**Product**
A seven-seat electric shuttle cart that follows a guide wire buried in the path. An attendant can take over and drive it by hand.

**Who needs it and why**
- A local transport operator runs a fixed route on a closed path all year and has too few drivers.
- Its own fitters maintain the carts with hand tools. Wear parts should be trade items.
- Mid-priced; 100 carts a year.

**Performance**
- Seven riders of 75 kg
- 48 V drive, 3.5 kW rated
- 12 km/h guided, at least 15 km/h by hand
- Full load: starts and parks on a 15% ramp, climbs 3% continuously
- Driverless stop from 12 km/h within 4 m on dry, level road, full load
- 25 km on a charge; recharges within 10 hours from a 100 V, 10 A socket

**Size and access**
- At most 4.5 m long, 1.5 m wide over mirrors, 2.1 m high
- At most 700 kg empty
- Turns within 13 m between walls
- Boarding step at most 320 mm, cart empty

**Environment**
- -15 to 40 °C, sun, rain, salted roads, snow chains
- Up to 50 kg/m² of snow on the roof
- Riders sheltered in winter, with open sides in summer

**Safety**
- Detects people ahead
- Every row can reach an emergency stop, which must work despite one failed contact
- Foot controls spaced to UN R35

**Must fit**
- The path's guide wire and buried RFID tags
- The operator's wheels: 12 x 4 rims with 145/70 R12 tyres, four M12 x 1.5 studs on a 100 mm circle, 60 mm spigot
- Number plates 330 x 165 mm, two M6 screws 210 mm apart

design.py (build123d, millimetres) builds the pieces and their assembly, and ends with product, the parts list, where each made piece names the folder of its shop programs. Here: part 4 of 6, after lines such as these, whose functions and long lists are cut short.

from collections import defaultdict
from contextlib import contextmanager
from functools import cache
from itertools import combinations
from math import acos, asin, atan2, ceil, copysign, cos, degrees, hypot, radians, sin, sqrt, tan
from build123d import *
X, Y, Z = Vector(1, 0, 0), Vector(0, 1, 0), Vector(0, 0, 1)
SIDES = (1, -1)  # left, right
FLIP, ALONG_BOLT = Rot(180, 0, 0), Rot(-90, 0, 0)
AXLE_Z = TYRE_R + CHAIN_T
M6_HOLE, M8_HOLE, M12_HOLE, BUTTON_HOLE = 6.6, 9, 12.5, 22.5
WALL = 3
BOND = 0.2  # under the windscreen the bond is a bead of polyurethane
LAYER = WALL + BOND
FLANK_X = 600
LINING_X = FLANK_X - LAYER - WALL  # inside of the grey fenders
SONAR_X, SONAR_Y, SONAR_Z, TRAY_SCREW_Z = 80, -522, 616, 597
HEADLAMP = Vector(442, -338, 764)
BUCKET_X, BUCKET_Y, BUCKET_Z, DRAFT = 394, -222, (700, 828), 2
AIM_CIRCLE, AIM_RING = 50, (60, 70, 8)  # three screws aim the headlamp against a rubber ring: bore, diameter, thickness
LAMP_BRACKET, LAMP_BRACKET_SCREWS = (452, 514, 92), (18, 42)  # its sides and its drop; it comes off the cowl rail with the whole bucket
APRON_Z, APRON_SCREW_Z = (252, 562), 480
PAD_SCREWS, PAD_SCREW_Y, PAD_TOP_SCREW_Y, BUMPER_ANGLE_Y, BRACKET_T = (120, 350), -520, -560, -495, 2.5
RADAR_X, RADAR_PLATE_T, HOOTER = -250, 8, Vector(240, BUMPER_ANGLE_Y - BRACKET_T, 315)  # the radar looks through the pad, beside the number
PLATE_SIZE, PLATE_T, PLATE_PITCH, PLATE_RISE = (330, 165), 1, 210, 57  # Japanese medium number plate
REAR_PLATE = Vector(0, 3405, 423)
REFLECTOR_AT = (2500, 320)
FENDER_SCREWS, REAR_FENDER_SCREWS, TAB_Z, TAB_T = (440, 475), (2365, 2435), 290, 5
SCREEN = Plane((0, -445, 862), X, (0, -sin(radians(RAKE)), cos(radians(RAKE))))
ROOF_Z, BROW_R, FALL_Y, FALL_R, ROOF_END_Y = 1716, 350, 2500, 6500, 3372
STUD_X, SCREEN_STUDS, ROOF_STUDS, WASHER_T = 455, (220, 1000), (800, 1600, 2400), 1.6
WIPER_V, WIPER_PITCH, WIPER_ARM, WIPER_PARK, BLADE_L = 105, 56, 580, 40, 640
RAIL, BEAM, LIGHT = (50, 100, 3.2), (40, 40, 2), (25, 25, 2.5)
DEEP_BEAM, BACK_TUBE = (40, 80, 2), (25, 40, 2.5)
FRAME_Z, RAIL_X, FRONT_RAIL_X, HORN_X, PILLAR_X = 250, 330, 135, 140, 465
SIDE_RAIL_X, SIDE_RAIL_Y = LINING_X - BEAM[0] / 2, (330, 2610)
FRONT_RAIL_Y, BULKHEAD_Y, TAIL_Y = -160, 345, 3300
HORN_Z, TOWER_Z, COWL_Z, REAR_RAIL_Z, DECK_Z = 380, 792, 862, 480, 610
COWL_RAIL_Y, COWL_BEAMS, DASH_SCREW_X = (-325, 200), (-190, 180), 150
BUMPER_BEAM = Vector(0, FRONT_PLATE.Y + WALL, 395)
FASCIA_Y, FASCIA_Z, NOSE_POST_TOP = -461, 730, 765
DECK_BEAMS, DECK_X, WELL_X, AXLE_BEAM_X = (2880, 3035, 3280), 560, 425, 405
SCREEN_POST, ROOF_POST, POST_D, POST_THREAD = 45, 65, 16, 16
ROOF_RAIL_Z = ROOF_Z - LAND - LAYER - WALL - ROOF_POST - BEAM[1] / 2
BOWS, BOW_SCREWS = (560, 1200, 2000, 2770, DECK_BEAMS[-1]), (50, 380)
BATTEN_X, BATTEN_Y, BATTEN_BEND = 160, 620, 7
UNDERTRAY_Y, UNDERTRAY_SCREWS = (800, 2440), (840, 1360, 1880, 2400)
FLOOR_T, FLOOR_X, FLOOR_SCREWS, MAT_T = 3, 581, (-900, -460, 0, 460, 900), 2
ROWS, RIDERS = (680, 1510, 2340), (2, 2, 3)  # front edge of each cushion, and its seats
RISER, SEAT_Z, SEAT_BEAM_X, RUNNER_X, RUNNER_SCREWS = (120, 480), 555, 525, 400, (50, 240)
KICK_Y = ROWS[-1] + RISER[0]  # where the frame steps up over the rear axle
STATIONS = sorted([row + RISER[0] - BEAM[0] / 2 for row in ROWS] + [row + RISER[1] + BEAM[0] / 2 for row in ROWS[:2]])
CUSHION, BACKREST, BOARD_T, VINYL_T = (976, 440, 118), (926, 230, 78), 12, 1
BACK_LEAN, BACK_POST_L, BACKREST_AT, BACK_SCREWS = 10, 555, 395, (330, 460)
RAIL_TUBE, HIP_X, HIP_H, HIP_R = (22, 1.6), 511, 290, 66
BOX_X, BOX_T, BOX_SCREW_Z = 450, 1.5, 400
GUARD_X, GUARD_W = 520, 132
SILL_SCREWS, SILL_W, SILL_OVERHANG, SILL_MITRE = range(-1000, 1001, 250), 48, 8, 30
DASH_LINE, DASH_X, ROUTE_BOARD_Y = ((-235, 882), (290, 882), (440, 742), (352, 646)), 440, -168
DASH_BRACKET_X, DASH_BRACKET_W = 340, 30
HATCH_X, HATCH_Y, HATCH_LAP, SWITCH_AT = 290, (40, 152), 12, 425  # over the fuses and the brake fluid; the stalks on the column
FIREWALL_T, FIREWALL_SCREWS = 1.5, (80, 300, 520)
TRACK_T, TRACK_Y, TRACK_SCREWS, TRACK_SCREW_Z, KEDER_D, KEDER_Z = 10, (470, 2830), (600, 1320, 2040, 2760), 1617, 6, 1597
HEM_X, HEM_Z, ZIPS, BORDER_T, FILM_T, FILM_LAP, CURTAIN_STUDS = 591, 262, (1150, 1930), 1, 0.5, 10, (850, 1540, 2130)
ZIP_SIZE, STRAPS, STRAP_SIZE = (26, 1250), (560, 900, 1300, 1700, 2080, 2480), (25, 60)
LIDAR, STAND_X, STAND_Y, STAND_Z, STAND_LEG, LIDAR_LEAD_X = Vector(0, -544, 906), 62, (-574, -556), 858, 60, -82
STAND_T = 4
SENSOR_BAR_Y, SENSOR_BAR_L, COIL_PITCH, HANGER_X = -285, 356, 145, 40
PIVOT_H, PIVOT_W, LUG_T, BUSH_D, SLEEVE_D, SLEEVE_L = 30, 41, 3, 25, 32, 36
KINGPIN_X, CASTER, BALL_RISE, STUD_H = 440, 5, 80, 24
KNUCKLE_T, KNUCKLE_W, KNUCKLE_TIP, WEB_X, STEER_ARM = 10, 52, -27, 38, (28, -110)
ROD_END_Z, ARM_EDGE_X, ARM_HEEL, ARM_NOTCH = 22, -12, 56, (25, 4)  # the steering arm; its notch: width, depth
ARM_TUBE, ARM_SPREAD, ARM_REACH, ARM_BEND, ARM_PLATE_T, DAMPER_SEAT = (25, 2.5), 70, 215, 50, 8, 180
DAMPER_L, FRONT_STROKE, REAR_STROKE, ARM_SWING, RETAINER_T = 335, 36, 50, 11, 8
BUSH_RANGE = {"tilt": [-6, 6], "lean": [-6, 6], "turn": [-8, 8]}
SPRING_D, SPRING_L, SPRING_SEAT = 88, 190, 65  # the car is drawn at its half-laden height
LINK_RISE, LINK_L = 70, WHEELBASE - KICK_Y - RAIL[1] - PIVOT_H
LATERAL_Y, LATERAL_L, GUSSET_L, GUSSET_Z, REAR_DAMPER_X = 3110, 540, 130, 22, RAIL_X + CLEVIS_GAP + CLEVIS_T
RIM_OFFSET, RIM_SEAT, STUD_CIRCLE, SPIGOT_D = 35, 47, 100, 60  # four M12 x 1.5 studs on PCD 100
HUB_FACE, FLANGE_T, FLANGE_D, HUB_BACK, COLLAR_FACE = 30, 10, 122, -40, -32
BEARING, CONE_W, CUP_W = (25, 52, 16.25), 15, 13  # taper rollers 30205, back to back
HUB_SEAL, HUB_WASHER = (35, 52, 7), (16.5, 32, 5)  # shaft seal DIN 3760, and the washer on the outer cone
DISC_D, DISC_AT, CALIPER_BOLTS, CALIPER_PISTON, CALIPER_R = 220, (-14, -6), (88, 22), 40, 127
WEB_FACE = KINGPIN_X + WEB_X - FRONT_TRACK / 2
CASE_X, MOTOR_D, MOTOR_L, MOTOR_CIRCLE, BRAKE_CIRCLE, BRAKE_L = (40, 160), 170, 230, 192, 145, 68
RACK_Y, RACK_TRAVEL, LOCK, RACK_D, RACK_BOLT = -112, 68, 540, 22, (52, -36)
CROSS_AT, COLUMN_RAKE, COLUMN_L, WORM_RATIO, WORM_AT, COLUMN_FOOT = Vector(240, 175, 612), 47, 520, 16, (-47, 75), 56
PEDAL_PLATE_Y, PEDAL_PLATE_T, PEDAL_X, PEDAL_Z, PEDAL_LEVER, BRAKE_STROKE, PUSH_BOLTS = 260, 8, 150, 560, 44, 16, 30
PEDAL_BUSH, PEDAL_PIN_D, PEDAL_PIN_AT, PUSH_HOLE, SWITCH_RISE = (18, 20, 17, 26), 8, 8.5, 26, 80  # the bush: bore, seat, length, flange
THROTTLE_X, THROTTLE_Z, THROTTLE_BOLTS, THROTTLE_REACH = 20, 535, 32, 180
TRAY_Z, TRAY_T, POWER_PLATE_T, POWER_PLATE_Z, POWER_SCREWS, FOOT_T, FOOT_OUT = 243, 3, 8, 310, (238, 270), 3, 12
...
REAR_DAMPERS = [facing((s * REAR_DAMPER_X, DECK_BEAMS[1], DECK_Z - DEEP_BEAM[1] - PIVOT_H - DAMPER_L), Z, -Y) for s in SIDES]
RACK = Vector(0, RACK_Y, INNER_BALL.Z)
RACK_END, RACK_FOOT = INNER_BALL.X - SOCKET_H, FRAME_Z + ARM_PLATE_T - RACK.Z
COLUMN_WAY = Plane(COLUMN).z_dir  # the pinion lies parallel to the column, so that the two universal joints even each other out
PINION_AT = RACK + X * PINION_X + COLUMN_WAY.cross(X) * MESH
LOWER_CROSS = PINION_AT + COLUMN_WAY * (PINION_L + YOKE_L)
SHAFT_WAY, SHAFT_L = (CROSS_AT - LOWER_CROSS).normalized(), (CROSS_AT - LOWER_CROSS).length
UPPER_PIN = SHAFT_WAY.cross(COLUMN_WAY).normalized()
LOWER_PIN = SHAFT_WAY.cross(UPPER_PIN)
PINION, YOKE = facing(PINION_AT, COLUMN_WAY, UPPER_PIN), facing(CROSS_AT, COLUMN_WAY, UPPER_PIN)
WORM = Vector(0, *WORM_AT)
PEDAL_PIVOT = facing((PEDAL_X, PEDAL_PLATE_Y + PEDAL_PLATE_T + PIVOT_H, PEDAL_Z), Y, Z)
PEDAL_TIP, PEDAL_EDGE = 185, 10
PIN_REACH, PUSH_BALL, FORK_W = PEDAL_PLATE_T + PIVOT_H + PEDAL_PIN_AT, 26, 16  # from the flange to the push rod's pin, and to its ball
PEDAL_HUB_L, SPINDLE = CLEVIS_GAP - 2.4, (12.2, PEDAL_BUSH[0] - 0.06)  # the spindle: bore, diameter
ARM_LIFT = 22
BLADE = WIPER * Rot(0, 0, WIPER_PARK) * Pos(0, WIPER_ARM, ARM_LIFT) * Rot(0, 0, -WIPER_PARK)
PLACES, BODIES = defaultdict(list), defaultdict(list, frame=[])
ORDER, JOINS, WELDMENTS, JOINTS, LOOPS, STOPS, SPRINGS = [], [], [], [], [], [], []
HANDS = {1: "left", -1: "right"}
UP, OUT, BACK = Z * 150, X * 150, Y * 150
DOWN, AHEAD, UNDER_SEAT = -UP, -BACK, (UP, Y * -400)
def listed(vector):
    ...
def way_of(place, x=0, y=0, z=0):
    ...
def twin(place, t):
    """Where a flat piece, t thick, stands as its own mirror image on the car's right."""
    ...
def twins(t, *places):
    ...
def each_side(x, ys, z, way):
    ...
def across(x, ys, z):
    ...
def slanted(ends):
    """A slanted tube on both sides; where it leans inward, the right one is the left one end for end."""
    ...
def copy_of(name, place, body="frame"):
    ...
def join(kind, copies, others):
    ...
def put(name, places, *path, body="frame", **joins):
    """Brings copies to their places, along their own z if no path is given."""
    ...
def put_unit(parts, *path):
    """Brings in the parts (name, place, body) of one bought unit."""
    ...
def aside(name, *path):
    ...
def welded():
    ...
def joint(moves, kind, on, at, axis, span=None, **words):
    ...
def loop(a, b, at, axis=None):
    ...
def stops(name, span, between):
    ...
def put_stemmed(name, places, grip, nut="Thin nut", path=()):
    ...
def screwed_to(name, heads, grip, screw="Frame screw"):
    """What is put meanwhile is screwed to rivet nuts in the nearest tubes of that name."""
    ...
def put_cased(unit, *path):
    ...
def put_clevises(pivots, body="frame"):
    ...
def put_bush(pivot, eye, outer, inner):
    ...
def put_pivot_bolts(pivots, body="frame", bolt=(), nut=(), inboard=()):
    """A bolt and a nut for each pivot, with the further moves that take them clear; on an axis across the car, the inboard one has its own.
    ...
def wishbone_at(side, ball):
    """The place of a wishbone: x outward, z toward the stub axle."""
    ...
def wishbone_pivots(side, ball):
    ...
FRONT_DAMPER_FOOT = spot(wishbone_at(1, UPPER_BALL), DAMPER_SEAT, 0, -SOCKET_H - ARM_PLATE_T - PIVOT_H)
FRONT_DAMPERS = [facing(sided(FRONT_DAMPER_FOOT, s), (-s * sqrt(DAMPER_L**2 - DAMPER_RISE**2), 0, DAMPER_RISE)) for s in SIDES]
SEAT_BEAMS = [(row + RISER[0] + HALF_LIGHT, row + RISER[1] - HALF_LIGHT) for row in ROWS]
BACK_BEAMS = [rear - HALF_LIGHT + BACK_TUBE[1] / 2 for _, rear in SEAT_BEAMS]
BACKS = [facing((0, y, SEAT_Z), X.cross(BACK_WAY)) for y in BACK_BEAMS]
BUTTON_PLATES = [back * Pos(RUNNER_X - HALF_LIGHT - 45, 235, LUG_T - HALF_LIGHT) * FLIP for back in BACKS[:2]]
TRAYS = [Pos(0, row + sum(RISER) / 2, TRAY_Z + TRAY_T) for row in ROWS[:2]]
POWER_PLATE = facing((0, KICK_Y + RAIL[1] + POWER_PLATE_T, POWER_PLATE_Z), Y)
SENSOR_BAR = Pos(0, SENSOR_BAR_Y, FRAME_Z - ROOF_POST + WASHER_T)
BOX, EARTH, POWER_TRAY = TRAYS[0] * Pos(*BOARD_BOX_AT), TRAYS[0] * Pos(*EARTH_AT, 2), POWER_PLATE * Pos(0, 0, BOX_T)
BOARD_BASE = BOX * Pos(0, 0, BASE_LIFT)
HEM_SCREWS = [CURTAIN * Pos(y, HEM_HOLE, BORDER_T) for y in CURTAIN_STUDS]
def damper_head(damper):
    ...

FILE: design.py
def weld_frame():
    put("Bulkhead member", across(SIDE_RAIL_X - HALF_BEAM, [BULKHEAD_Y], RAIL_Z), UP)
    put("Main rail", each_side(RAIL_X, [FLOOR_Y], RAIL_Z, Y), UP)
    put("Cross member", across(INSIDE_RAIL, STATIONS, BEAM_Z), UP)
    put("Outrigger", pair(*(facing((RAIL_X + HALF_RAIL, y, BEAM_Z), X) for y in STATIONS)), UP)
    put("Stringer", [facing((0, y - HALF_BEAM - BAY, BEAM_Z), Y) for y in STATIONS[::2]], UP)
    put("Side rail", [facing((s * SIDE_RAIL_X, y, BEAM_Z), Y * s, X * s) for s, y in zip(SIDES, SIDE_RAIL_Y)], OUT)
    put("Bulkhead cap", pair(facing((SIDE_RAIL_X - HALF_BEAM, BULKHEAD_Y, POST_Z[0]), X)))
    put("Equipment tray", TRAYS[0] * Pos(0, 0, -TRAY_T))
    put("Battery tray", TRAYS[1] * Pos(0, 0, -TRAY_T))
    put("Weld nut", [tray * Pos(x, y, -TRAY_T) * FLIP for tray, holes in zip(TRAYS, TRAY_HOLES) for x, y, _ in holes])
    put("Earth stud", EARTH * Pos(0, 0, -2))
    put("Body tab", twins(TAB_T, *(facing((LINING_X - TAB_T, y, FRAME_Z), X) for y in FENDER_SCREWS + REAR_FENDER_SCREWS), *(at * Pos(0, FRAME_Z - TAB_Z, -BORDER_T - TAB_T) for at in HEM_SCREWS)), UP)
    put("Front rail", each_side(FRONT_RAIL_X, [FRONT_RAIL_Y], RAIL_Z, Y), UP)
    put("Rack plate", Pos(0, RACK_Y, FRAME_Z))
    put("Roof post", [Pos(s * HANGER_X, SENSOR_BAR_Y, FRAME_Z) * FLIP for s in SIDES], DOWN)
    put("Arm post", each_side(HORN_X, [UPPER_BALL.Y + t * ARM_SPREAD for t in SIDES], FRAME_Z, Z))
    put("Horn", each_side(HORN_X, [BUMPER_BEAM.Y + LUG_T], HORN_Z, Y), UP)
    put("Bumper beam", Pos(BUMPER_BEAM), AHEAD)
    put("Bumper angle", Pos(BUMPER_BEAM), DOWN)
    put("Bumper tab", Pos(BUMPER_BEAM))
    put("Radar plate", RADAR * Pos(0, 0, -RADAR_PLATE_T))
    put("Weld nut", [at * Pos(0, 0, -WALL - LUG_T) * FLIP for at in PLATE_HOLES[0]])
    for at in pad_screws():
        put("Weld nut", at * Pos(0, 0, -WALL - BRACKET_T) * FLIP, way_of(at, z=-20))
    put("Pedal plate", facing((PEDAL_X, PEDAL_PLATE_Y + PEDAL_PLATE_T, PEDAL_Z), -Y), BACK)
    put("Nose post", each_side(HORN_X, [FASCIA_Y + HALF_LIGHT], HORN_Z + HALF_BEAM, Z))
    put("Nose bar", facing((0, FASCIA_Y + ARM_PLATE_T, FASCIA_Z), -Y))
    put("Tower post", slanted(TOWER_POST), UP)
    put("Tower beam", across(TRACK_X, [UPPER_BALL.Y], TOWER_Z), UP)
    put("Door post", slanted(DOOR_POST), UP)
    put("Cowl rail", each_side(PILLAR_X, COWL_RAIL_Y[:1], COWL_Z, Y), UP)
    put("Cowl beam", across(INSIDE_PILLAR, COWL_BEAMS, COWL_Z), UP)
    put("Column hanger", facing(COLUMN_HANGER, X), BACK)
    put("Dash bracket", [Pos(DASH_ORIGIN + X * (s * DASH_BRACKET_X)) for s in SIDES], DOWN)
    put("Mirror bracket", [facing(sided(spot(MIRROR_SEAT, z=-WALL), s), Z, X * s) for s in SIDES], OUT)
    put("Kick post", each_side(RAIL_X, [KICK_Y + RAIL[1] / 2], POST_Z[0], Z), BACK)
    put("Rear rail", each_side(RAIL_X, [KICK_Y], REAR_RAIL_Z, Y), UP)
    put("Cross member", across(INSIDE_RAIL, DECK_BEAMS[2:], REAR_RAIL_Z), BACK)
    put("Tail post", each_side(PLATE_PITCH / 2, [TAIL_Y], REAR_PLATE.Z + PLATE_RISE, Y))
    put("Drop post", Pos(RAIL_X, LATERAL_Y, AXLE_Z - PIVOT_H), OUT)
    put("Axle beam", across(AXLE_BEAM_X, DECK_BEAMS[:2], DECK_Z - DEEP_BEAM[1] / 2), UP)
    put("Deck post", each_side(RAIL_X, DECK_BEAMS[2:], DECK_Z - DEEP_BEAM[1], Z))
    put("Deck beam", across(DECK_X, DECK_BEAMS[:1], DECK_Z + HALF_BEAM) + across(DECK_X, DECK_BEAMS[2:], DECK_Z - HALF_BEAM), UP)
    put("Deck", Pos(0, DECK_BEAMS[0], DECK_Z))
    put_clevises([pivot for s in SIDES for ball in (LOWER_BALL, UPPER_BALL) for pivot in wishbone_pivots(s, ball)])
    put_clevises([*LINK_PIVOTS, LATERAL_PIVOT, PEDAL_PIVOT, *map(damper_head, FRONT_DAMPERS + REAR_DAMPERS)])
    put("Seat leg", each_side(RAIL_X, SEAT_BEAMS[0] + SEAT_BEAMS[1], FRAME_Z, Z))
    put("Seat beam", across(SEAT_BEAM_X, [front for front, _ in SEAT_BEAMS], SEAT_Z - HALF_LIGHT), UP)
    put("Back beam", [facing((-SEAT_BEAM_X, y, SEAT_Z - HALF_LIGHT), X, Z) for y in BACK_BEAMS[:2]], UP)
    put("Rear back beam", facing((-WELL_X, BACK_BEAMS[2], SEAT_Z - HALF_LIGHT), X, Z), UP)
    put("Seat runner", each_side(RUNNER_X, [front + HALF_LIGHT for front, _ in SEAT_BEAMS], SEAT_Z - HALF_LIGHT, Y), UP)
    put("Wheel guard", [Pos(s * GUARD_X, DECK_BEAMS[0] - HALF_BEAM, DECK_Z) for s in SIDES], OUT)
    put("Hip rail", each_side(HIP_X, [front for front, _ in SEAT_BEAMS[:2]], SEAT_Z, X), UP)
    put("Back post", each_side(RUNNER_X, BACK_BEAMS, SEAT_Z, BACK_WAY), UP)
    put("Grab rail", [facing(spot(back, HALF_LIGHT - RUNNER_X, BACK_POST_L - 15), X) for back in BACKS], UP)
    put("Button plate", BUTTON_PLATES)
    put("Rear pillar", slanted(REAR_PILLAR), OUT)
    put("Rear hip rail", each_side(HIP_X, SEAT_BEAMS[2][:1], SEAT_Z, X), Y * -3, OUT)
    put("Corner post", slanted(CORNER_POST), OUT)
    put("Front pillar", slanted(FRONT_PILLAR), OUT)
    put("Quarter bar", slanted(QUARTER_BAR), OUT)
    put("Roof rail", each_side(PILLAR_X, [FRONT_PILLAR[1].Y], ROOF_RAIL_Z, Y), OUT)
    put("Roof bow", across(INSIDE_PILLAR, BOWS, ROOF_RAIL_Z), UP)
    put("Batten post", each_side(BATTEN_X, BOWS[1:3], BOW_TOP, Z))
    put("Rear batten post", each_side(BATTEN_X, BOWS[3:4], BOW_TOP, Z))
    put("Roof batten", [Pos(s * BATTEN_X, FALL_Y, ROOF_Z - BATTEN_DEPTH) for s in SIDES])
    put("Screen post", [at * Pos(0, 0, -WALL - SCREEN_POST) for at in SCREEN_SCREWS])
    put("Roof post", [at * Pos(0, 0, -LAYER - WALL - ROOF_POST) for at in ROOF_SCREWS])

def plug_tubes():
    open_ends = {
        "Rail plug": {"Front rail": [0], "Tower beam": [0, 2 * TRACK_X], "Rear rail": [TAIL_Y - KICK_Y]},
        "Beam plug": {"Cowl rail": [0], "Deck beam": [0, 2 * DECK_X], "Roof rail": [TAIL_Y - FRONT_PILLAR[1].Y]},
        "Light plug": {"Nose post": [NOSE_POST_TOP - HORN_Z - HALF_BEAM], "Seat beam": [0, 2 * SEAT_BEAM_X]},
        "Deep plug": {"Axle beam": [0, 2 * AXLE_BEAM_X]},
        "Back plug": {"Back beam": [0, 2 * SEAT_BEAM_X], "Rear back beam": [0, 2 * WELL_X], "Back post": [BACK_POST_L]}}
    for plug, tubes in open_ends.items():
        for name, ends in tubes.items():
            put(plug, [at * (Pos(0, 0, z) if z else FLIP) for z in ends for at in PLACES[name]], press=[f"{name}-{k + 1}" for k in range(len(PLACES[name]))])
    put("Beam plug", each_side(SIDE_RAIL_X, SIDE_RAIL_Y[:1], BEAM_Z, -Y), press=["Side rail-1", "Side rail-2"])
    put("Beam plug", each_side(PILLAR_X, COWL_RAIL_Y[1:], COWL_Z, Y), BACK, OUT, press=["Cowl rail-1", "Cowl rail-2"])
    put("Beam plug", facing((-HORN_X, PEDAL_PLATE_Y, HORN_Z), Y), press=["Horn-2"])


def fit_power_box():
    heads, wall = [POWER_PLATE * Pos(s * RAIL_X, POWER_PLATE_Z - z) for s in SIDES for z in POWER_SCREWS], POWER_BOX[1] / 2 + BOX_T
    with screwed_to("Kick post", heads, POWER_PLATE_T, "Plate screw"), aside("power box", BACK, DOWN * 3):
        put("Power plate", POWER_PLATE * Pos(0, 0, -POWER_PLATE_T))
        tray = put("Power tray", POWER_TRAY)
        for s, holes in ((1, POWER_INLETS.values()), (-1, POWER_OUTLETS)):
            put("Thin grommet", [POWER_TRAY * facing((x, s * wall, z), Y * s) for x, z in holes], snap=tray)
        for unit in REAR_UNITS:
            put_cased(unit)


def fit_rack():
    housing, rack, _ = put_unit([("Rack housing", Pos(RACK), "frame"), ("Rack", facing(RACK, X), "rack"), ("Pinion", PINION, "pinion")], Z * 4, AHEAD, OUT * 3)
    put("Bolt M8", [Pos(RACK) * Pos(s * RACK_BOLT[0], RACK_BOLT[1], RACK_FOOT + 10) for s in SIDES])
    joint("rack", "slide", "frame", RACK, X, [-RACK_TRAVEL, RACK_TRAVEL])
    stops("rack", (-RACK_TRAVEL, RACK_TRAVEL), [rack, housing])


def fit_wishbone(side, ball, arm, *path):
    at, pivots = wishbone_at(side, ball), wishbone_pivots(side, ball)
    with aside(arm, *path):
        with welded():
            put("Wishbone plate", at * Pos(0, 0, -SOCKET_H - ARM_PLATE_T), body=arm)
            put("Wishbone", at, body=arm)
            sleeves = put("Sleeve", [pivot * ALONG_BOLT for pivot in pivots], body=arm)
            if ball is UPPER_BALL:
                put_clevises([Pos(sided(FRONT_DAMPER_FOOT, side))], arm)
        for pivot, sleeve in zip(pivots, sleeves):
            put_bush(pivot, sleeve, arm, "frame")
    onward = [Z * 100, OUT * 4 * side] if ball is UPPER_BALL else []
    put_pivot_bolts(pivots, bolt=onward, nut=onward)
    joint(arm, "hinge", "frame", at.position, Y * -side, [-ARM_SWING, ARM_SWING])


def fit_damper(kind, coil_name, at, tube, on, stroke, *path):
    piston = tube + " rod"
    with aside(tube, *path):
        parts = put_unit([(kind, at, tube), (kind + " rod", at, piston)], UP)
        over_rod = sided(way_of(at, z=DAMPER_L), copysign(1, at.position.X))
        put("Bump stop", at * Pos(0, 0, RETAINER_AT - SPIGOT_H), over_rod, body=piston, press=parts[1:])
        spring, = put(coil_name, at * Pos(0, 0, SPRING_SEAT), over_rod, body=piston)
        put("Spring retainer", at * Pos(0, 0, RETAINER_AT), body=piston)
        eye, = put("Damper eye", facing(spot(at, z=DAMPER_L), way_of(at, z=1)), body=piston)
        put_bush(at, parts[0], tube, on)
        put_bush(damper_head(at), eye, piston, "frame")
    put_pivot_bolts([at], on)
    joint(piston, "slide", tube, at.position, way_of(at, z=1), [-stroke, stroke])
    stops(piston, (-stroke, stroke), parts)
    SPRINGS.append({"copy": spring, "from": [piston, listed(spot(at, z=RETAINER_AT))], "to": [tube, listed(spot(at, z=SPRING_SEAT))]})


def fit_front_corner(side):
    lower, upper, knuckle, tie_rod, damper, wheel = (f"{HANDS[side]} {part}" for part in ("lower arm", "upper arm", "knuckle", "tie rod", "front damper", "front wheel"))
    low, high, inner, outer = (sided(ball, side) for ball in (LOWER_BALL, UPPER_BALL, INNER_BALL, OUTER_BALL))
    kingpin, strut_at = way_of(KNUCKLE, z=1), FRONT_DAMPERS[side < 0]
    at = facing(sided(KNUCKLE.position, side), kingpin * side, X * side)
    socket_nut, stud_nut = Pos(0, 0, -SOCKET_H - ARM_PLATE_T) * FLIP, Pos(0, 0, STUD_H + KNUCKLE_T)
    off_stud, past_arm = kingpin * 17, way_of(KNUCKLE, y=150)
    put_unit([("Ball socket", facing(inner, X * side), "rack"), ("Ball stud", facing(inner, outer - inner), tie_rod)], OUT * side)
    rod_at = facing(inner, outer - inner) * Pos(0, 0, STUD_H + TOE_ROOM)
    put("Thin nut", rod_at * FLIP, OUTER_BALL - INNER_BALL, body=tie_rod)
    put("Tie rod", rod_at, body=tie_rod)
    with aside(tie_rod + " end", outer - inner):
        put_unit([("Rod end socket", facing(outer, -Z, outer - inner), tie_rod), ("Rod end stud", facing(outer, -kingpin), knuckle)], UP)
        put("Thin nut", rod_at * Pos(0, 0, TIE_ROD_L), INNER_BALL - OUTER_BALL, body=tie_rod)
    fit_wishbone(side, UPPER_BALL, upper, UP)
    put_unit([("Ball socket", Pos(high) * FLIP, upper), ("Ball stud", facing(high, -kingpin), knuckle)], DOWN)
    put("Lock nut", Pos(high) * FLIP * socket_nut, body=upper)
    with aside(knuckle, kingpin * -60), welded():
        put("Knuckle", at, body=knuckle)
        put("Stub axle", FRONT_HUBS[side < 0], body=knuckle)
        put("Steering arm", twins(KNUCKLE_T, KNUCKLE * Pos(0, 0, ROD_END_Z - STUD_H - KNUCKLE_T))[side < 0], -OUT, body=knuckle)
    put("Lock nut", facing(high, -kingpin) * stud_nut, -off_stud, past_arm, body=knuckle)
    put("Lock nut", facing(outer, -kingpin) * stud_nut, body=knuckle)
    put_unit([("Ball socket", Pos(low), lower), ("Ball stud", facing(low, kingpin), knuckle)], kingpin * -60)
    put("Lock nut", facing(low, kingpin) * stud_nut, off_stud, past_arm, body=knuckle)
    fit_wishbone(side, LOWER_BALL, lower, DOWN)
    put("Lock nut", Pos(low) * socket_nut, body=lower)
    joint(knuckle, "ball", lower, low, kingpin, {"tilt": [-20, 20], "lean": [-20, 20], "turn": [-45, 45]})
    joint(tie_rod, "ball", "rack", inner, (outer - inner).normalized(), {"tilt": [-20, 20], "lean": [-20, 20], "turn": [-5, 5]})
    joint(damper, "hinge", upper, strut_at.position, Y, [-15, 15])
    fit_damper("Front damper", "Front spring", strut_at, damper, upper, FRONT_STROKE, X * (-60 * side), AHEAD)
    put_pivot_bolts([damper_head(strut_at)])
    loop(upper, knuckle, high)
    loop(tie_rod, knuckle, outer)
    loop(damper + " rod", "frame", spot(strut_at, z=DAMPER_L), Y)
    hub_at = FRONT_HUBS[side < 0]
    with aside(f"{HANDS[side]} hub", OUT * side):
        hub = put("Hub", hub_at, body=wheel)
        put("Wheel stud", [hub_at * stud * Pos(0, 0, HUB_FACE - FLANGE_T) * FLIP for stud in STUDS], body=wheel, press=hub)
        for back, way in ((Pos(0, 0, COLLAR_FACE), -side), (Pos(0, 0, HUB_FACE) * FLIP, side)):
            rings = put_unit([("Outer ring", hub_at * back, wheel), ("Inner ring", hub_at * back, knuckle)], OUT * way)
            join("press", rings[:1], hub)
            if way != side:
                put("Hub seal", hub_at * Pos(0, 0, HUB_BACK), -OUT, body=wheel, press=hub)
                put("Bearing spacer", hub_at * back * Pos(0, 0, CONE_W), OUT, body=knuckle)
    put("Hub washer", hub_at * Pos(0, 0, HUB_FACE), body=knuckle)
    put("Hub nut", hub_at * Pos(0, 0, HUB_FACE + HUB_WASHER[2]), body=knuckle)
    put("Grease cap", hub_at, body=wheel, press=hub)
    fit_brake(hub_at, wheel, knuckle)


def fit_brake(at, wheel, carrier):
    put("Brake disc", at, OUT, body=wheel)
    put("Rear caliper" if carrier == "rear axle" else "Caliper", at, way_of(at, x=60), body=carrier)
    put("Bolt M8", [at * Pos(CALIPER_BOLTS[0], t * CALIPER_BOLTS[1], WEB_FACE - KNUCKLE_T) * FLIP for t in SIDES], body=carrier)
    joint(wheel, "hinge", carrier, at.position, X)


def fit_link(name, body, pivot, length):
    ends = [pivot, pivot * Pos(0, 0, length)]
    past_damper = [X * copysign(43, -pivot.position.X), BACK * 6] if pivot in LINK_PIVOTS[:2] else []
    with aside(body, Z * copysign(45, pivot.position.Z - AXLE_Z - 1), *past_damper):
        with welded():
            put(name, pivot, body=body)
            sleeves = put("Sleeve", [end * ALONG_BOLT for end in ends], body=body)
        for end, sleeve, holder in zip(ends, sleeves, ("frame", "rear axle")):
            put_bush(end, sleeve, body, holder)
    if length == LINK_L:
        put_pivot_bolts([pivot * Rot(0, 0, 180)], inboard=[Y * 100, DOWN * 3])
        put_pivot_bolts(ends[1:], "rear axle", nut=[AHEAD])
    else:
        put_pivot_bolts([pivot])
        put_pivot_bolts(ends[1:], "rear axle", nut=[OUT, DOWN * 2])
    joint(body, "ball", "frame", pivot.position, way_of(pivot, y=1), BUSH_RANGE)
    return ends[1].position


def fit_rear_axle():
    axle, rotor = "rear axle", "traction rotor"
    motor, hubs = Pos(AXLE) * MOTOR, [Pos(AXLE) * hub for hub in REAR_HUBS]
    brake, wheels = motor * Pos(0, 0, MOTOR_L), [f"{hand} rear wheel" for hand in HANDS.values()]
    gears = (("Differential", AXLE, "differential"), ("Lay gear", AXLE + LAY_AT, "lay shaft"), ("Input gear", AXLE + INPUT_AT, rotor))
    first = len(JOINTS)
    with aside(axle, DOWN * 3):
        put_unit([("Axle housing", Pos(AXLE), axle), *((name, facing(at, X), body) for name, at, body in gears), *zip(("Left half shaft", "Right half shaft"), hubs, wheels)], UP)
        put_unit([("Motor stator", motor, axle), ("Motor rotor", motor, rotor)], X * -30, AHEAD)
        put("Bolt M6", [motor * at * Pos(0, 0, 10) for at in MOTOR_BOLTS], body=axle)
        put_unit([("Holding brake", brake, axle), ("Holding disc", brake, rotor)], X * -30, AHEAD)
        put("Brake bolt", [brake * at * Pos(0, 0, BRAKE_L) for at in BRAKE_BOLTS], X * 100, body=axle)
        for hub, wheel, shaft in zip(hubs, wheels, handed("half shaft")):
            put("Wheel stud", [hub * stud * Pos(0, 0, HUB_FACE - FLANGE_T) * FLIP for stud in STUDS], body=wheel, press=[shaft + "-1"])
            fit_brake(hub, wheel, axle)
        for hand, at in zip(HANDS.values(), REAR_DAMPERS):
            joint(f"{hand} rear damper", "ball", axle, at.position, X, BUSH_RANGE)
            fit_damper("Rear damper", "Road spring", at, f"{hand} rear damper", axle, REAR_STROKE, BACK)
            loop(f"{hand} rear damper rod", "frame", spot(at, z=DAMPER_L))
    put_pivot_bolts(map(damper_head, REAR_DAMPERS))
    for _, at, body in gears:
        joint(body, "hinge", axle, at, X)
    carried, JOINTS[first:] = JOINTS[first:], []
    links = [f"{hand} {level} link" for level in ("upper", "lower") for hand in HANDS.values()]
    eyes = [fit_link("Trailing link", body, pivot, LINK_L) for body, pivot in zip(links, LINK_PIVOTS)]
    joint(axle, "ball", links[0], eyes[0], X, BUSH_RANGE)
    JOINTS.extend(carried)
    for body, eye in [*zip(links[1:], eyes[1:]), ("lateral rod", fit_link("Lateral rod", "lateral rod", LATERAL_PIVOT, LATERAL_L))]:
        loop(body, axle, eye)


MASTER, ACTUATOR = (facing((PEDAL_X, PEDAL_PLATE_Y, PEDAL_Z + t * PEDAL_LEVER), -Y) for t in (-1, 1))
THROTTLE = facing((THROTTLE_X, PEDAL_PLATE_Y + PEDAL_PLATE_T, THROTTLE_Z), Y, Z)
BRAKE_SWITCH = facing((PEDAL_X, PEDAL_PLATE_Y, PEDAL_Z + SWITCH_RISE), -Y)


def fit_pedals():
    with aside("brake pedal", BACK):
        with welded():
            put("Brake pedal", facing(PEDAL_PIVOT.position - X * PEDAL_PLATE_T / 2, X), body="brake pedal")
            put("Pedal pad", PEDAL_PIVOT * Pos(2 - PEDAL_TIP, 0, PEDAL_TIP) * Rot(0, 0, 90), body="brake pedal")
            hub = put("Pedal hub", PEDAL_PIVOT * ALONG_BOLT, body="brake pedal")
        put("Pedal bush", [PEDAL_PIVOT * end * Pos(0, 0, PEDAL_HUB_L / 2) for end in (ALONG_BOLT, ALONG_BOLT * FLIP)], body="brake pedal", press=hub)
        put("Pedal spindle", PEDAL_PIVOT * ALONG_BOLT)
    put_pivot_bolts([PEDAL_PIVOT])
    master = put_unit([("Master cylinder", MASTER, "frame"), ("Master piston", MASTER, "master piston"), ("Master spring", MASTER, "frame"), ("Push rod", MASTER, "master piston")], Y * -60, -OUT)
    put("Bolt M8", [MASTER * Pos(s * PUSH_BOLTS, 0, 10) for s in SIDES], Y * -25, UP)
    pin = facing(spot(MASTER, z=-PIN_REACH), X)
    put("Pedal pin", pin * Pos(0, 0, FORK_W / 2), body="master piston")
    put("Nut M6", pin * FLIP * Pos(0, 0, FORK_W / 2), body="master piston")
    put("Brake switch", BRAKE_SWITCH, Y * -45, -OUT, AHEAD * 6)
    throttle = put_unit([("Throttle base", THROTTLE, "frame"), ("Throttle pedal", THROTTLE, "throttle")], BACK)
    put("Unit screw", [THROTTLE * Pos(0, s * THROTTLE_BOLTS, 6) for s in SIDES])
    joint("brake pedal", "hinge", "frame", PEDAL_PIVOT.position, -X, [0, 22])
    joint("master piston", "slide", "frame", MASTER.position, -Y, [0, 20])
    joint("throttle", "hinge", "frame", spot(THROTTLE, z=PIVOT_H), -X, [0, 18], holds_by=throttle)
    SPRINGS.append({"copy": master[2], "from": ["master piston", listed(spot(MASTER, z=40))], "to": ["frame", listed(spot(MASTER, z=100))]})


def fit_steering_shaft():
    crosses = [("Joint cross", facing(at, SHAFT_WAY, LOWER_PIN), body) for at, body in ((CROSS_AT, "joint cross"), (LOWER_CROSS, "lower cross"))]
    yokes = [("Column yoke", YOKE, "steering"), ("Column yoke", facing(LOWER_CROSS, -COLUMN_WAY, UPPER_PIN), "pinion")]
    put_unit([("Steering shaft", facing(CROSS_AT, -SHAFT_WAY, LOWER_PIN), "steering shaft"), *crosses, *yokes], COLUMN_WAY * 30, X * -100, COLUMN_WAY * 800, OUT * 6)


def fit_brake_actuator():
    actuator = put_unit([("Brake actuator", ACTUATOR, "frame"), ("Actuator rod", ACTUATOR, "brake actuator")], Y * -76, Z * 100)
    put("Bolt M8", [ACTUATOR * Pos(s * PUSH_BOLTS, 0, 10) for s in SIDES], Y * -25, UP)
    joint("brake actuator", "slide", "frame", ACTUATOR.position, Y, [0, BRAKE_STROKE])
    stops("brake actuator", (0, BRAKE_STROKE), actuator)


def fit_column():
    worm = facing(spot(COLUMN, *WORM), X)
    put_unit([("Column housing", COLUMN, "frame"), ("Column shaft", COLUMN, "steering"), ("Steering rotor", worm, "steering rotor")], way_of(COLUMN, z=30), BACK * 2)
    put("Bolt M8", [facing(at + X * ARM_PLATE_T, X) for at in COLUMN_BOLTS], X * 45, BACK * 2)
    joint("steering", "hinge", "frame", CROSS_AT, way_of(COLUMN, z=1), [-LOCK, LOCK])
    joint("steering rotor", "hinge", "frame", worm.position, X)
    joint("pinion", "hinge", "frame", PINION_AT, COLUMN_WAY)
    swing = ceil(SHAFT_WAY.get_angle(COLUMN_WAY)) + 1
    joint("joint cross", "hinge", "steering", CROSS_AT, UPPER_PIN, [-1, 2 * swing])
    joint("steering shaft", "hinge", "joint cross", CROSS_AT, LOWER_PIN, [-swing, swing])
    joint("lower cross", "hinge", "pinion", LOWER_CROSS, UPPER_PIN, [-1, 2 * swing])
    for s in SIDES:
        loop("lower cross", "steering shaft", LOWER_CROSS + LOWER_PIN * (17 * s), LOWER_PIN)


def fit_electrics():
    put("Grommet", TRAYS[0] * Pos(*MAINS_AT), snap=["Equipment tray-1"])
    put("Grommet", [TRAYS[1] * Pos(x, BATTERY_OUTLET_Y) for x in BATTERY_OUTLETS], snap=["Battery tray-1"])
    for unit in (*FRONT_UNITS, "Main fuse"):
        put_cased(unit, *UNDER_SEAT)
    for unit in ("Battery", *TOWER_UNITS, "Radar", "Tag antenna"):
        put_cased(unit)
    put("Power cover", POWER_PLATE, Y * 3, DOWN * 2)
    put("Unit screw", [POWER_TRAY * Pos(*at) for at in COVER_SCREWS])
    for name, z in (("Earth lug", 0), ("Toothed washer", 1), ("Nut M6", 1.7)):
        put(name, EARTH * Pos(0, 0, z))
    with aside("board box", *UNDER_SEAT):
        box = put("Board box", BOX)
        put("Cord grip", TRAYS[0] * Pos(0, GRIP_Y, -GRIP_T), DOWN, glue=box)
        put_stemmed("Cable gland", [BOX * at for at in GLANDS[:2]], WALL)
        with aside("boards", UP):
            base = put("Board base", BOARD_BASE)
            for name, s in zip(("Guide board", "Safety board"), SIDES):
                corners = [BOARD_BASE * Pos(s * BOARD_X + x, y) for x, y in BOARD_SCREWS]
                put("Standoff", corners, DOWN, press=base)  # self-clinching: the sheet flows into a groove under the head
                put(name, BOARD_BASE * Pos(s * BOARD_X, 0, BOARD_LIFT))
                put("Board screw", [at * Pos(0, 0, BOARD_LIFT + PCB_T) for at in corners])
        put("Board screw", [BOARD_BASE * Pos(*at, BOX_T) for at in four(*BASE_SCREWS)], UP)
        put_stemmed("Cable gland", [BOX * at for at in GLANDS[2:]], WALL)
        put("Box lid", BOX * Pos(0, 0, BOARD_BOX[2]))
        put("Frame screw", [BOX * Pos(*at, BOARD_BOX[2] + LID_T) for at in four(*LID_SCREWS)])
    put("Unit screw", [BOX * Pos(x, 0, FOOT_T) for x in feet("boards")])
    with aside("guide sensor", DOWN):
        put("Sensor bar", SENSOR_BAR)
        put_stemmed("Guide coil", [SENSOR_BAR * Pos(k * COIL_PITCH, 0) for k in (-1, 0, 1)], BOX_T)
    put("Roof screw", [SENSOR_BAR * Pos(s * HANGER_X, 0, -BOX_T) * FLIP for s in SIDES])
    put_stemmed("Stop button", [at * Pos(-15, 0, LUG_T) for at in BUTTON_PLATES], LUG_T, "Button nut", (way_of(BUTTON_PLATES[0], z=150), OUT * 3))
    put_stemmed("Hooter", [facing(HOOTER, -Y)], BRACKET_T, path=(Y * -20, OUT * 2))


def fit_floors():
    put("Firewall", FIREWALL, Y * 260, OUT * 9)
    put("Short tapping screw", [FIREWALL * Pos(s * PILLAR_X, v) * FLIP for s in SIDES for v in FIREWALL_SCREWS], way_of(FIREWALL, z=-100), OUT * 2)
    floors = put("Floor", Pos(0, SILL_Y, FRAME_Z), Z * 60, OUT * 4) + put("Floor", twin(Pos(0, SILL_Y, FRAME_Z), FLOOR_T), Z * 60, OUT * -4)
    put("Short tapping screw", [Pos(s * SIDE_RAIL_X, SILL_Y + y, FLOOR_Z) for s in SIDES for y in FLOOR_SCREWS])
    with screwed_to("Main rail", each_side(RAIL_X, UNDERTRAY_SCREWS, POST_Z[0] - BOX_T, -Z), BOX_T):
        put("Undertray", Pos(0, 0, POST_Z[0] - BOX_T), DOWN)
    for y in STATIONS[::2]:
        put("Mat", Pos(0, y - BAY / 2, FLOOR_Z), glue=floors)


CABIN_CAMERA = facing((0, BOWS[0] - HALF_LIGHT, ROOF_RAIL_Z), -Y)
WIPER_ARMS = [pivot * Rot(0, 0, WIPER_PARK) for pivot in WIPER_PIVOTS]
WIPER_BODIES = ("wiper", "wiper idler")


def fit_cabin():
    with aside("dashboard", way_of(COLUMN, z=360), BACK * 3):
        dash = put("Dashboard", Pos(DASH_ORIGIN))
        for name, (x, d) in DASH_FITTINGS.items():
            put_stemmed(name, [DASH_FACE * Pos(x, 0)], WALL, "Button nut" if d == BUTTON_HOLE else "Thin nut")
    put_unit([("Wiper motor", WIPER, "frame"), *(("Wiper spindle", at, body) for at, body in zip(WIPER_ARMS, WIPER_BODIES))], UP)
    put("Short tapping screw", [at * Pos(0, 0, FOOT_T * (k < 2)) for k, at in enumerate(DASH_SCREWS)])
    put("Panel screw", DASH_FACE_SCREWS)
    put("Route board", Pos(0, ROUTE_BOARD_Y, DASH_ORIGIN.Z + WALL), glue=dash)
    with screwed_to("Roof bow", [CABIN_CAMERA * Pos(s * BOW_SCREWS[0], 0, FOOT_T) for s in SIDES], FOOT_T):
        put("Cabin camera", CABIN_CAMERA)
    for k, (row, back) in enumerate(zip(ROWS, BACKS)):
        for name, at in (("Cushion", Pos(0, row + CUSHION[1] / 2, SEAT_Z)), ("Backrest", back * Pos(0, BACKREST_AT, BACK_TUBE[1] / 2))):
            with aside(f"{name.lower()} {k + 1}", way_of(at, z=HIP_H + 70), OUT * -8):
                board = put(name + " board", at)
                put(name + " foam", at, glue=board)
                put(name + " cover", at, way_of(at, z=150), glue=board)  # its hem is stapled as well
        put("Seat screw", each_side(RUNNER_X, [row + RISER[0] + LIGHT[0] + y for y in RUNNER_SCREWS], LEG_TOP, -Z))
        put("Short tapping screw", [back * Pos(s * RUNNER_X, v, BACK_TUBE[1] / 2 - BACK_TUBE[2]) * FLIP for s in SIDES for v in BACK_SCREWS], way_of(back, z=-60))
    for rows, y, way, leg in ((ROWS[:2], RISER[0], 1, "Seat leg"), (ROWS[:2], RISER[1], -1, "Seat leg"), (ROWS[2:], RISER[0], 1, "Kick post")):
        boxes = [facing((0, row + y, BOX_Z), Z, X * way) for row in rows]
        with screwed_to(leg, [at * facing((s * RAIL_X, -BOX_T, BOX_SCREW_Z - BOX_Z), -Y) for at in boxes for s in SIDES], BOX_T):
            walls = put("Seat box", boxes, Y * (-310 if way > 0 else 220), Z * 60)
        put("Thin grommet", [at * facing((-BOX_OUTLET[0], -BOX_T, BOX_OUTLET[1] - BOX_Z), -Y) for at in boxes], snap=walls)
    with screwed_to("Dashboard", HATCH_SCREWS, WALL):
        put("Service hatch", Pos(0, sum(HATCH_Y) / 2, DASH_ORIGIN.Z + WALL))
    put("Column switch", COLUMN * Pos(0, 0, SWITCH_AT), COLUMN_WAY * 150, clamp=["Column housing-1"])
    put("Steering wheel", COLUMN * Pos(0, 0, COLUMN_L), body="steering")
    put("Lock nut", COLUMN * Pos(0, 0, COLUMN_L + 18), body="steering")


BACK_CURTAIN = facing((0, BOWS[-1] + HALF_LIGHT, ROOF_RAIL_Z), Y, -X)


def fit_curtains():
    side_pane = facing((TRACK_X + BOND, 0, COWL_Z), X)
    frames = put("Quarter frame", twins(WALL, side_pane), OUT, glue=["Front pillar-1", "Front pillar-2", "Quarter bar-1", "Quarter bar-2"])
    put("Quarter light", twins(WALL, side_pane * Pos(0, 0, LAYER)), OUT, glue=frames)
    for s, hand in HANDS.items():
        with aside(hand + " curtain", OUT * s):
            keder = put("Keder", facing((s * KEDER_X, TRACK_Y[0], KEDER_Z), Y))
            borders = []
            for k, bay in enumerate(("Front", "Middle", "Rear")):
                borders += put(bay + " border", twins(BORDER_T, CURTAIN)[s < 0], DOWN, sew=keder)
                put(bay + " curtain", twins(FILM_T, CURTAIN * Pos(0, 0, -FILM_T))[s < 0], -OUT, sew=borders[-1:])
                put("Curtain strap", [pair(CURTAIN * Pos(y, DROP - 5, BORDER_T))[s < 0] for y in STRAPS[2 * k:2 * k + 2]], sew=borders[-1:])
            for k, y in enumerate(ZIPS):
                put("Zip", pair(CURTAIN * Pos(y, 0, BORDER_T))[s < 0], sew=borders[k:k + 2])
            put("Curtain track", facing((s * KEDER_X, sum(TRACK_Y) / 2, KEDER_Z), Y, -X), Y * 2400)  # the keder slides in the groove, whose lips keep it in
        put("Tapping screw", [facing((s * (TRACK_X + TRACK_T), y, TRACK_SCREW_Z), X * s) for y in TRACK_SCREWS[:-1]])
    put("Curtain stud", pair(*HEM_SCREWS))
    with screwed_to("Roof bow", [BACK_CURTAIN * Pos(s * BOW_SCREWS[1], 0, BORDER_T) for s in SIDES], BORDER_T), aside("back curtain", BACK):
        border = put("Back border", BACK_CURTAIN)
        put("Back curtain", BACK_CURTAIN * Pos(0, 0, BORDER_T), sew=border)


FRONT_CAMERA = facing((0, FASCIA_Y - WALL - STAND_T, FASCIA_Z), -Y)
LAMP_LIFT = Pos(0, 0, 0.85 * AIM_RING[2])


def put_handed(name, place, *path, **joins):
    copies = [copy for hand, at in zip(HANDS.values(), pair(place)) for copy in put(f"{hand.title()} {name}", at, *path)]
    for kind, others in joins.items():
        join(kind, copies, others)
    return copies

def fit_body():
    with screwed_to("Nose post", each_side(HORN_X, [FASCIA_Y - WALL], FASCIA_Z, -Y), WALL):
        fascia = put("Fascia", Pos(0, FASCIA_Y, FASCIA_Z), AHEAD)
    put("Grommet", facing((LIDAR_LEAD_X, FASCIA_Y - WALL, FASCIA_Z), -Y), snap=fascia)
    with screwed_to("Nose post", each_side(HORN_X, [FASCIA_Y - BOX_T], APRON_SCREW_Z, -Y), BOX_T):
        put("Apron", Pos(0, FASCIA_Y, APRON_SCREW_Z), Y * -15, Z * 115, AHEAD * 2)
    with screwed_to("Nose post", each_side(HORN_X, [SONAR_Y], TRAY_SCREW_Z, -Y), FASCIA_Y - SONAR_Y, "Nose screw"), aside("front end", Y * -1200):
        nose = put("Nose", NOSE.location)
        put("Sonar tray", SONAR_TRAY, BACK, glue=nose)
        put_stemmed("Sonar", [SONAR_TRAY * Pos(s * SONAR_X, 0) for s in SIDES], WALL)
        fenders = put_handed("fender", FENDER.location, glue=nose)
        put_stemmed("Side marker", pair(MARKER_SEAT), WALL)
        lenses = put_handed("lens", LENS.location)
        wings = put_handed("wing", FENDER.location, glue=fenders + lenses)
        put_handed("pod", Pos(POD), AHEAD, glue=wings)
        put("Spot lamp", pair(SPOT_SEAT))
        put("Cowl", NOSE.location, glue=lenses)
    for s, hand in HANDS.items():
        with aside(hand + " lamps", Vector(0, 70, -4), Vector(-60 * s, 0, -4), Z * -250, Y * -40, DOWN * 4):
            bucket, seat = put(f"{hand.title()} bucket", Pos(sided(HEADLAMP, s))), pair(LAMP_SEATS["Headlamp"])[s < 0]
            put_stemmed("Indicator", [pair(LAMP_SEATS["Indicator"])[s < 0]], WALL)
            put("Aiming ring", seat, AHEAD, glue=bucket)
            put("Headlamp", seat * LAMP_LIFT, AHEAD)
            put("Bolt M6", [seat * at * Pos(0, 0, -WALL) * FLIP for at in AIM_SCREWS])
            put("Lamp bracket", Pos(s * sum(LAMP_BRACKET[:2]) / 2, BUCKET_Y, COWL_Z - HALF_BEAM), BACK, glue=bucket)
    put("Short tapping screw", each_side(PILLAR_X, [BUCKET_Y + y for y in LAMP_BRACKET_SCREWS], COWL_Z - HALF_BEAM - WALL, -Z))
    put("Bumper pad", PAD.location, AHEAD)
    put_with_washers(pad_screws()[:-1])
    put_with_washers(pad_screws()[-1:], "Large washer")
    put("Number plate", PLATE_SEATS[0])
    put("Roof screw", [at * Pos(0, 0, PLATE_T) for at in PLATE_HOLES[0]])
    with aside("rear end", Y * 1100):
        bumper = put("Rear bumper", TAIL.location)
        fenders = put_handed("rear fender", QUARTER.location, glue=bumper)
        tail = put("Tail panel", TAIL.location, glue=bumper)
        quarters = put_handed("quarter", QUARTER.location, glue=fenders + tail * 2)
        put("Lamp gasket", pair(TAIL_LAMP_SEAT), glue=tail)
        put_stemmed("Tail lamp", pair(TAIL_LAMP_SEAT * Pos(0, 0, MAT_T)), WALL + MAT_T)
        put_stemmed("Plate lamp", [PLATE_LAMP_SEAT], WALL)
        put("Rear light", twins(WALL, REAR_LIGHT * Pos(0, 0, -WALL)), -OUT, glue=quarters)
    put("Number plate", PLATE_SEATS[1])
    put("Roof screw", [at * Pos(0, 0, PLATE_T) for at in PLATE_HOLES[1]])
    put("Panel screw", pair(*fender_screws(FENDER_SCREWS + REAR_FENDER_SCREWS)))
    put("Tapping screw", pair(QUARTER_SCREW))
    sills = put("Sill", [facing((s * LINING_X, SILL_Y, BEAM_Z), Y * -s, X * s) for s in SIDES], OUT)
    put("Short tapping screw", pair(*(facing((LINING_X + SILL_HOLLOW[0][0], SILL_Y + y, BEAM_Z), X) for y in SILL_SCREWS)), OUT)
    for t, y in zip((-1, 1), SIDE_RAIL_Y):
        end = facing((LINING_X, y + t * SILL_OVERHANG, BEAM_Z), -Y) * Rot(0, -t * SILL_MITRE, 0) * Pos(0, 0, -WALL * (t > 0))
        put("Sill cap", twins(WALL, end), OUT, glue=sills)
    put("Side reflector", pair(facing((FLANK_X - LAYER, *REFLECTOR_AT), X)), glue=fenders)
    put_handed("mirror", MIRROR_SEAT)
    put("Thin nut", pair(MIRROR_SEAT * Pos(0, 0, -WALL - LUG_T) * FLIP), way_of(MIRROR_SEAT, z=-12), DOWN)


def put_with_washers(seats, washer="Roof washer", screw="Roof screw"):
    put(washer, seats)
    put(screw, [at * Pos(0, 0, WASHER_T) for at in seats])


def fit_canopy():
    frame = put("Screen frame", SCREEN.location, SCREEN.z_dir * 150)
    put_with_washers(SCREEN_SCREWS)
    put("Windscreen", SCREEN.location, glue=frame)
    strips = put("Roof strip", list(PLACES["Roof batten"]), glue=["Roof batten-1", "Roof batten-2"])
    put("Large washer", [at * Pos(0, 0, -LAYER - WALL - WASHER_T) for at in ROOF_SCREWS])
    with aside("roof", UP):
        roof = put("Roof", ROOF.location, glue=strips)
        edges = put_handed("roof edge", ROOF_EDGE.location, glue=roof)
        put("Brow seal", SCREEN.location, glue=roof + edges)
        put("Drip rail", pair(DRIP_RAIL), glue=edges)
        put_stemmed("Aerial", AERIAL_SEATS[:1], WALL)
        put_stemmed("Position antenna", AERIAL_SEATS[1:], WALL)
    put("Roof seal", ROOF_SCREWS)
    put_with_washers([at * Pos(0, 0, 0.85 * MAT_T) for at in ROOF_SCREWS], "Large washer", "Canopy screw")
    arms = put_unit([*(("Wiper arm", at * Pos(0, 0, ARM_LIFT), body) for at, body in zip(WIPER_ARMS, WIPER_BODIES)), ("Wiper blade", BLADE, "wiper blade")], way_of(WIPER, z=60))
    join("press", arms[:2], ["Wiper spindle-1", "Wiper spindle-2"])  # each arm's own nut draws it onto a knurled cone
    axis, tips = way_of(WIPER, z=1), [spot(at, 0, WIPER_ARM, ARM_LIFT - 4) for at in WIPER_ARMS]
    for at, body in zip(WIPER_ARMS, WIPER_BODIES):
        joint(body, "hinge", "frame", at.position, axis, [-2 * WIPER_PARK, 0])
    joint("wiper blade", "hinge", "wiper", tips[0], axis, [0, 2 * WIPER_PARK])
    loop("wiper blade", "wiper idler", tips[1], axis)


def fit_lidar():
    with aside("lidar", AHEAD):
        with welded():
            put("Lidar stand", Pos(0, LIDAR.Y, STAND_Z))
            put("Stand foot", Pos(0, FASCIA_Y - WALL, FASCIA_Z), BACK)
        with aside("lidar base", UP):
            base = put("Lidar base", Pos(0, LIDAR.Y, STAND_Z))
            for z, way in ((STAND_Z - STAND_T, DOWN), (LIDAR.Z - DOWEL_DEPTH, UP)):
                put("Dowel", [Pos(0, LIDAR.Y, z) * at for at in DOWELS], way, press=base)
        put("Lidar", Pos(LIDAR))
        put("Lidar screw", Pos(0, LIDAR.Y, STAND_Z - STAND_T) * FLIP, DOWN)
    put("Roof screw", [FRONT_CAMERA * Pos(s * HANGER_X, 0) for s in SIDES])
    put_stemmed("Front camera", [FRONT_CAMERA], STAND_T + WALL)


def fit_wheels():
    for axle, hubs in (("front", FRONT_HUBS), ("rear", [Pos(AXLE) * hub for hub in REAR_HUBS])):
        for hand, at in zip(HANDS.values(), hubs):
            wheel = f"{hand} {axle} wheel"
            with aside(wheel, way_of(at, z=250)):
                rim = put("Rim", at, body=wheel)
                tyre = put("Tyre", at, OUT, body=wheel, press=rim)  # levered over the rim, and seated by its air; the valve is left off
            put("Wheel nut", [at * stud * Pos(0, 0, RIM_SEAT) for stud in STUDS], body=wheel)
            # The chain is laid round the tyre, hooked shut and tensioned
            ORDER.append({"put": [copy_of("Snow chain", at, wheel)], "in_place": "wound"})
            chain = ORDER[-1]["put"]
            join("press", chain, tyre)
            put("Chain tensioner", at, body=wheel, snap=chain)


def run_line():
    with welded():
        weld_frame()
    plug_tubes()
    for t in SIDES:
        put("Grommet", [at for x in LANES for at in each_side(x, [BULKHEAD_Y + t * HALF_RAIL], LANE_Z, Y * t)], snap=["Bulkhead member-1"])
    fit_power_box()
    fit_rack()
    for side in SIDES:
        fit_front_corner(side)
    fit_rear_axle()
    fit_electrics()
    fit_floors()
    fit_pedals()
    fit_steering_shaft()
    fit_brake_actuator()
    fit_column()
    fit_cabin()
    fit_curtains()
    fit_body()
    fit_canopy()
    fit_lidar()
    fit_wheels()


# ======== Bill of materials
BLUE, GREY, BLACK, CREAM = "#1440c8 paint", "#6c6c72 paint", "black paint", "#e6dcc4 plastic"
STEEL, STRONG_STEEL, STAINLESS = "mild steel S235", "structural steel S355", "stainless steel 304"
SHEET_ALLOY, BAR_ALLOY, EXTRUSION = "aluminium 5052-H32", "aluminium 6061-T6", "aluminium 6063-T6"


def handed(*names):
    return [f"{hand.title()} {name}" for name in names for hand in HANDS.values()]


MADE = {
    (STRONG_STEEL, BLACK): [
        "Main rail", "Bulkhead member", "Cross member", "Outrigger", "Stringer", "Side rail", "Front rail", "Arm post", "Horn", "Nose post", "Tower post", "Tower beam",
        "Door post", "Cowl rail", "Cowl beam", "Front pillar", "Roof rail", "Quarter bar", "Roof bow", "Roof batten", "Batten post", "Rear batten post", "Kick post", "Rear rail",
        "Drop post", "Axle beam", "Deck beam", "Rear pillar", "Corner post", "Seat leg", "Seat beam", "Seat runner", "Back post", "Grab rail", "Hip rail",
        "Deck post", "Back beam", "Rear back beam", "Rear hip rail",
        "Wishbone", "Wishbone plate", "Trailing link", "Lateral rod", "Sleeve", "Knuckle", "Steering arm", "Brake pedal", "Pedal hub", "Column hanger"],
    (STEEL, BLACK): [
        "Screen post", "Roof post", "Tail post", "Bulkhead cap", "Body tab", "Bumper beam", "Nose bar", "Rack plate", "Pedal plate", "Button plate", "Mirror bracket",
        "Equipment tray", "Battery tray", "Deck", "Wheel guard", "Pedal pad", "Clevis", "Bumper angle", "Bumper tab", "Radar plate", "Dash bracket"],
    ("alloy steel 42CrMo4", BLACK): ["Stub axle"],
    ("steel C45", "zinc steel"): ["Tie rod", "Hub", "Hub washer", "Bearing spacer", "Spring retainer", "Pedal spindle"],
    ("cast iron", "steel"): ["Brake disc"],
    ("spring steel", BLACK): ["Road spring", "Front spring"],
    (STAINLESS, "stainless steel"): ["Lidar stand", "Stand foot", "Sensor bar"],
    (SHEET_ALLOY, BLACK): ["Floor", "Undertray", "Firewall", "Seat box", "Fascia", "Apron", "Quarter frame", "Lamp bracket"],
    (SHEET_ALLOY, "aluminium"): ["Power plate", "Power tray", "Power cover", "Board base"],
    (SHEET_ALLOY, "white paint"): ["Number plate"],
    (BAR_ALLOY, BLACK): ["Lidar base"],
    (EXTRUSION, "#55555a paint"): ["Sill"],
    (EXTRUSION, BLACK): ["Curtain track"],
    ("ABS", BLUE): [*handed("wing", "quarter", "roof edge", "pod"), "Cowl", "Bumper pad", "Tail panel"],
    ("ABS", GREY): [*handed("fender", "rear fender"), "Nose", "Rear bumper"],
    ("ABS", "#26262a paint"): ["Screen frame"],
    ("ABS", "#c9cbd0 paint"): ["Roof"],
    ("ABS", "black plastic"): ["Dashboard", "Service hatch", "Sill cap"],
    ("ABS", "white plastic"): ["Route board"],
    ("PC-ABS", "black plastic"): handed("bucket"),
    ("ASA", "black plastic"): ["Sonar tray"],
    ("PC", "clear"): handed("lens"),
    ("acrylic", "clear"): ["Quarter light", "Rear light"],
    ("PVC", "clear"): ["Front curtain", "Middle curtain", "Rear curtain", "Back curtain"],
    ("fabric", "black fabric"): ["Front border", "Middle border", "Rear border", "Back border"],
    ("fabric", CREAM): ["Cushion cover", "Backrest cover"],
    ("rubber", "black rubber"): ["Mat", "Lamp gasket", "Cord grip", "Aiming ring"],
    ("foam", "foam"): ["Cushion foam", "Backrest foam"],
    ("plywood", "plywood"): ["Cushion board", "Backrest board"],
    ("FR4", "green"): ["Guide board", "Safety board"]}
STANDARD = {
    "Pivot bolt": "ISO4017 M12x70", "Bolt M8": "ISO4017 M8x20", "Brake bolt": "ISO4017 M8x80", "Bolt M6": "ISO4017 M6x20", "Unit screw": "ISO4017 M6x12",
    "Lidar screw": "ISO4017 M6x60", "Roof screw": "ISO7380 M6x16", "Canopy screw": "ISO7380 M6x20", "Dowel": "ISO2338 4x12", "Panel screw": "ISO7380 M5x10", "Board screw": "ISO7045 M3x6",
    "Short tapping screw": "TAPPING 4.8x13", "Tapping screw": "TAPPING 4.8x22", "Seat screw": "TAPPING 4.8x36",
    "Frame screw": "ISO7045 M5x16", "Plate screw": "ISO7045 M5x20", "Nose screw": "ISO4762 M5x80",
    "Lock nut": "ISO7040 M12", "Thin nut": "ISO4035 M12", "Hub nut": "ISO7040 M16", "Nut M6": "ISO7040 M6",
    "Standoff": "STANDOFF M3x8"}
# Each unit as it is sold: its material, its finish, and the grams of its parts
BOUGHT = {
    "rear axle with 12.5:1 helical gearbox and differential": ("steel", BLACK, {
        "Axle housing": 16000, "Input gear": 500, "Lay gear": 1900, "Differential": 4600, "Left half shaft": 3300, "Right half shaft": 4200}),
    "AC induction motor 48 V 3.5 kW with encoder and thermistor": ("aluminium", "aluminium", {"Motor stator": 15000, "Motor rotor": 7500}),
    "spring-applied holding brake 48 V 50 W 60 Nm": ("steel", "zinc steel", {"Holding brake": 7000, "Holding disc": 400}),
    "front damper 335 mm, 72 mm stroke": ("steel", BLACK, {"Front damper": 1100, "Front damper rod": 300}),
    "rear damper 335 mm, 100 mm stroke": ("steel", BLACK, {"Rear damper": 1100, "Rear damper rod": 300}),
    "damper eye 25 mm, M12": ("steel", BLACK, {"Damper eye": 160}),
    "bump stop 44 x 40 for a 14 mm damper rod": ("rubber", "black rubber", {"Bump stop": 50}),
    "wheel bearing 30205, cup and cone with taper rollers": ("bearing steel 100Cr6", "steel", {"Outer ring": 50, "Inner ring": 100}),
    "rotary shaft seal 35 x 52 x 7, type AS, nbr": ("rubber NBR", "black rubber", {"Hub seal": 14}),
    "hub grease cap 52 mm": ("steel", "zinc steel", {"Grease cap": 32}),
    "knurled wheel stud M12 x 1.5 x 42, 10.9": ("steel", "zinc steel", {"Wheel stud": 45}),
    "wheel nut M12 x 1.5 with 60 degree cone seat": ("steel", "zinc steel", {"Wheel nut": 27}),
    "sealed spherical bush 12 x 25 x 41": ("steel", "zinc steel", {"Bush shell": 60, "Bush core": 40}),
    "suspension ball joint 22 mm, M12": ("steel", "zinc steel", {"Ball socket": 100, "Ball stud": 80}),
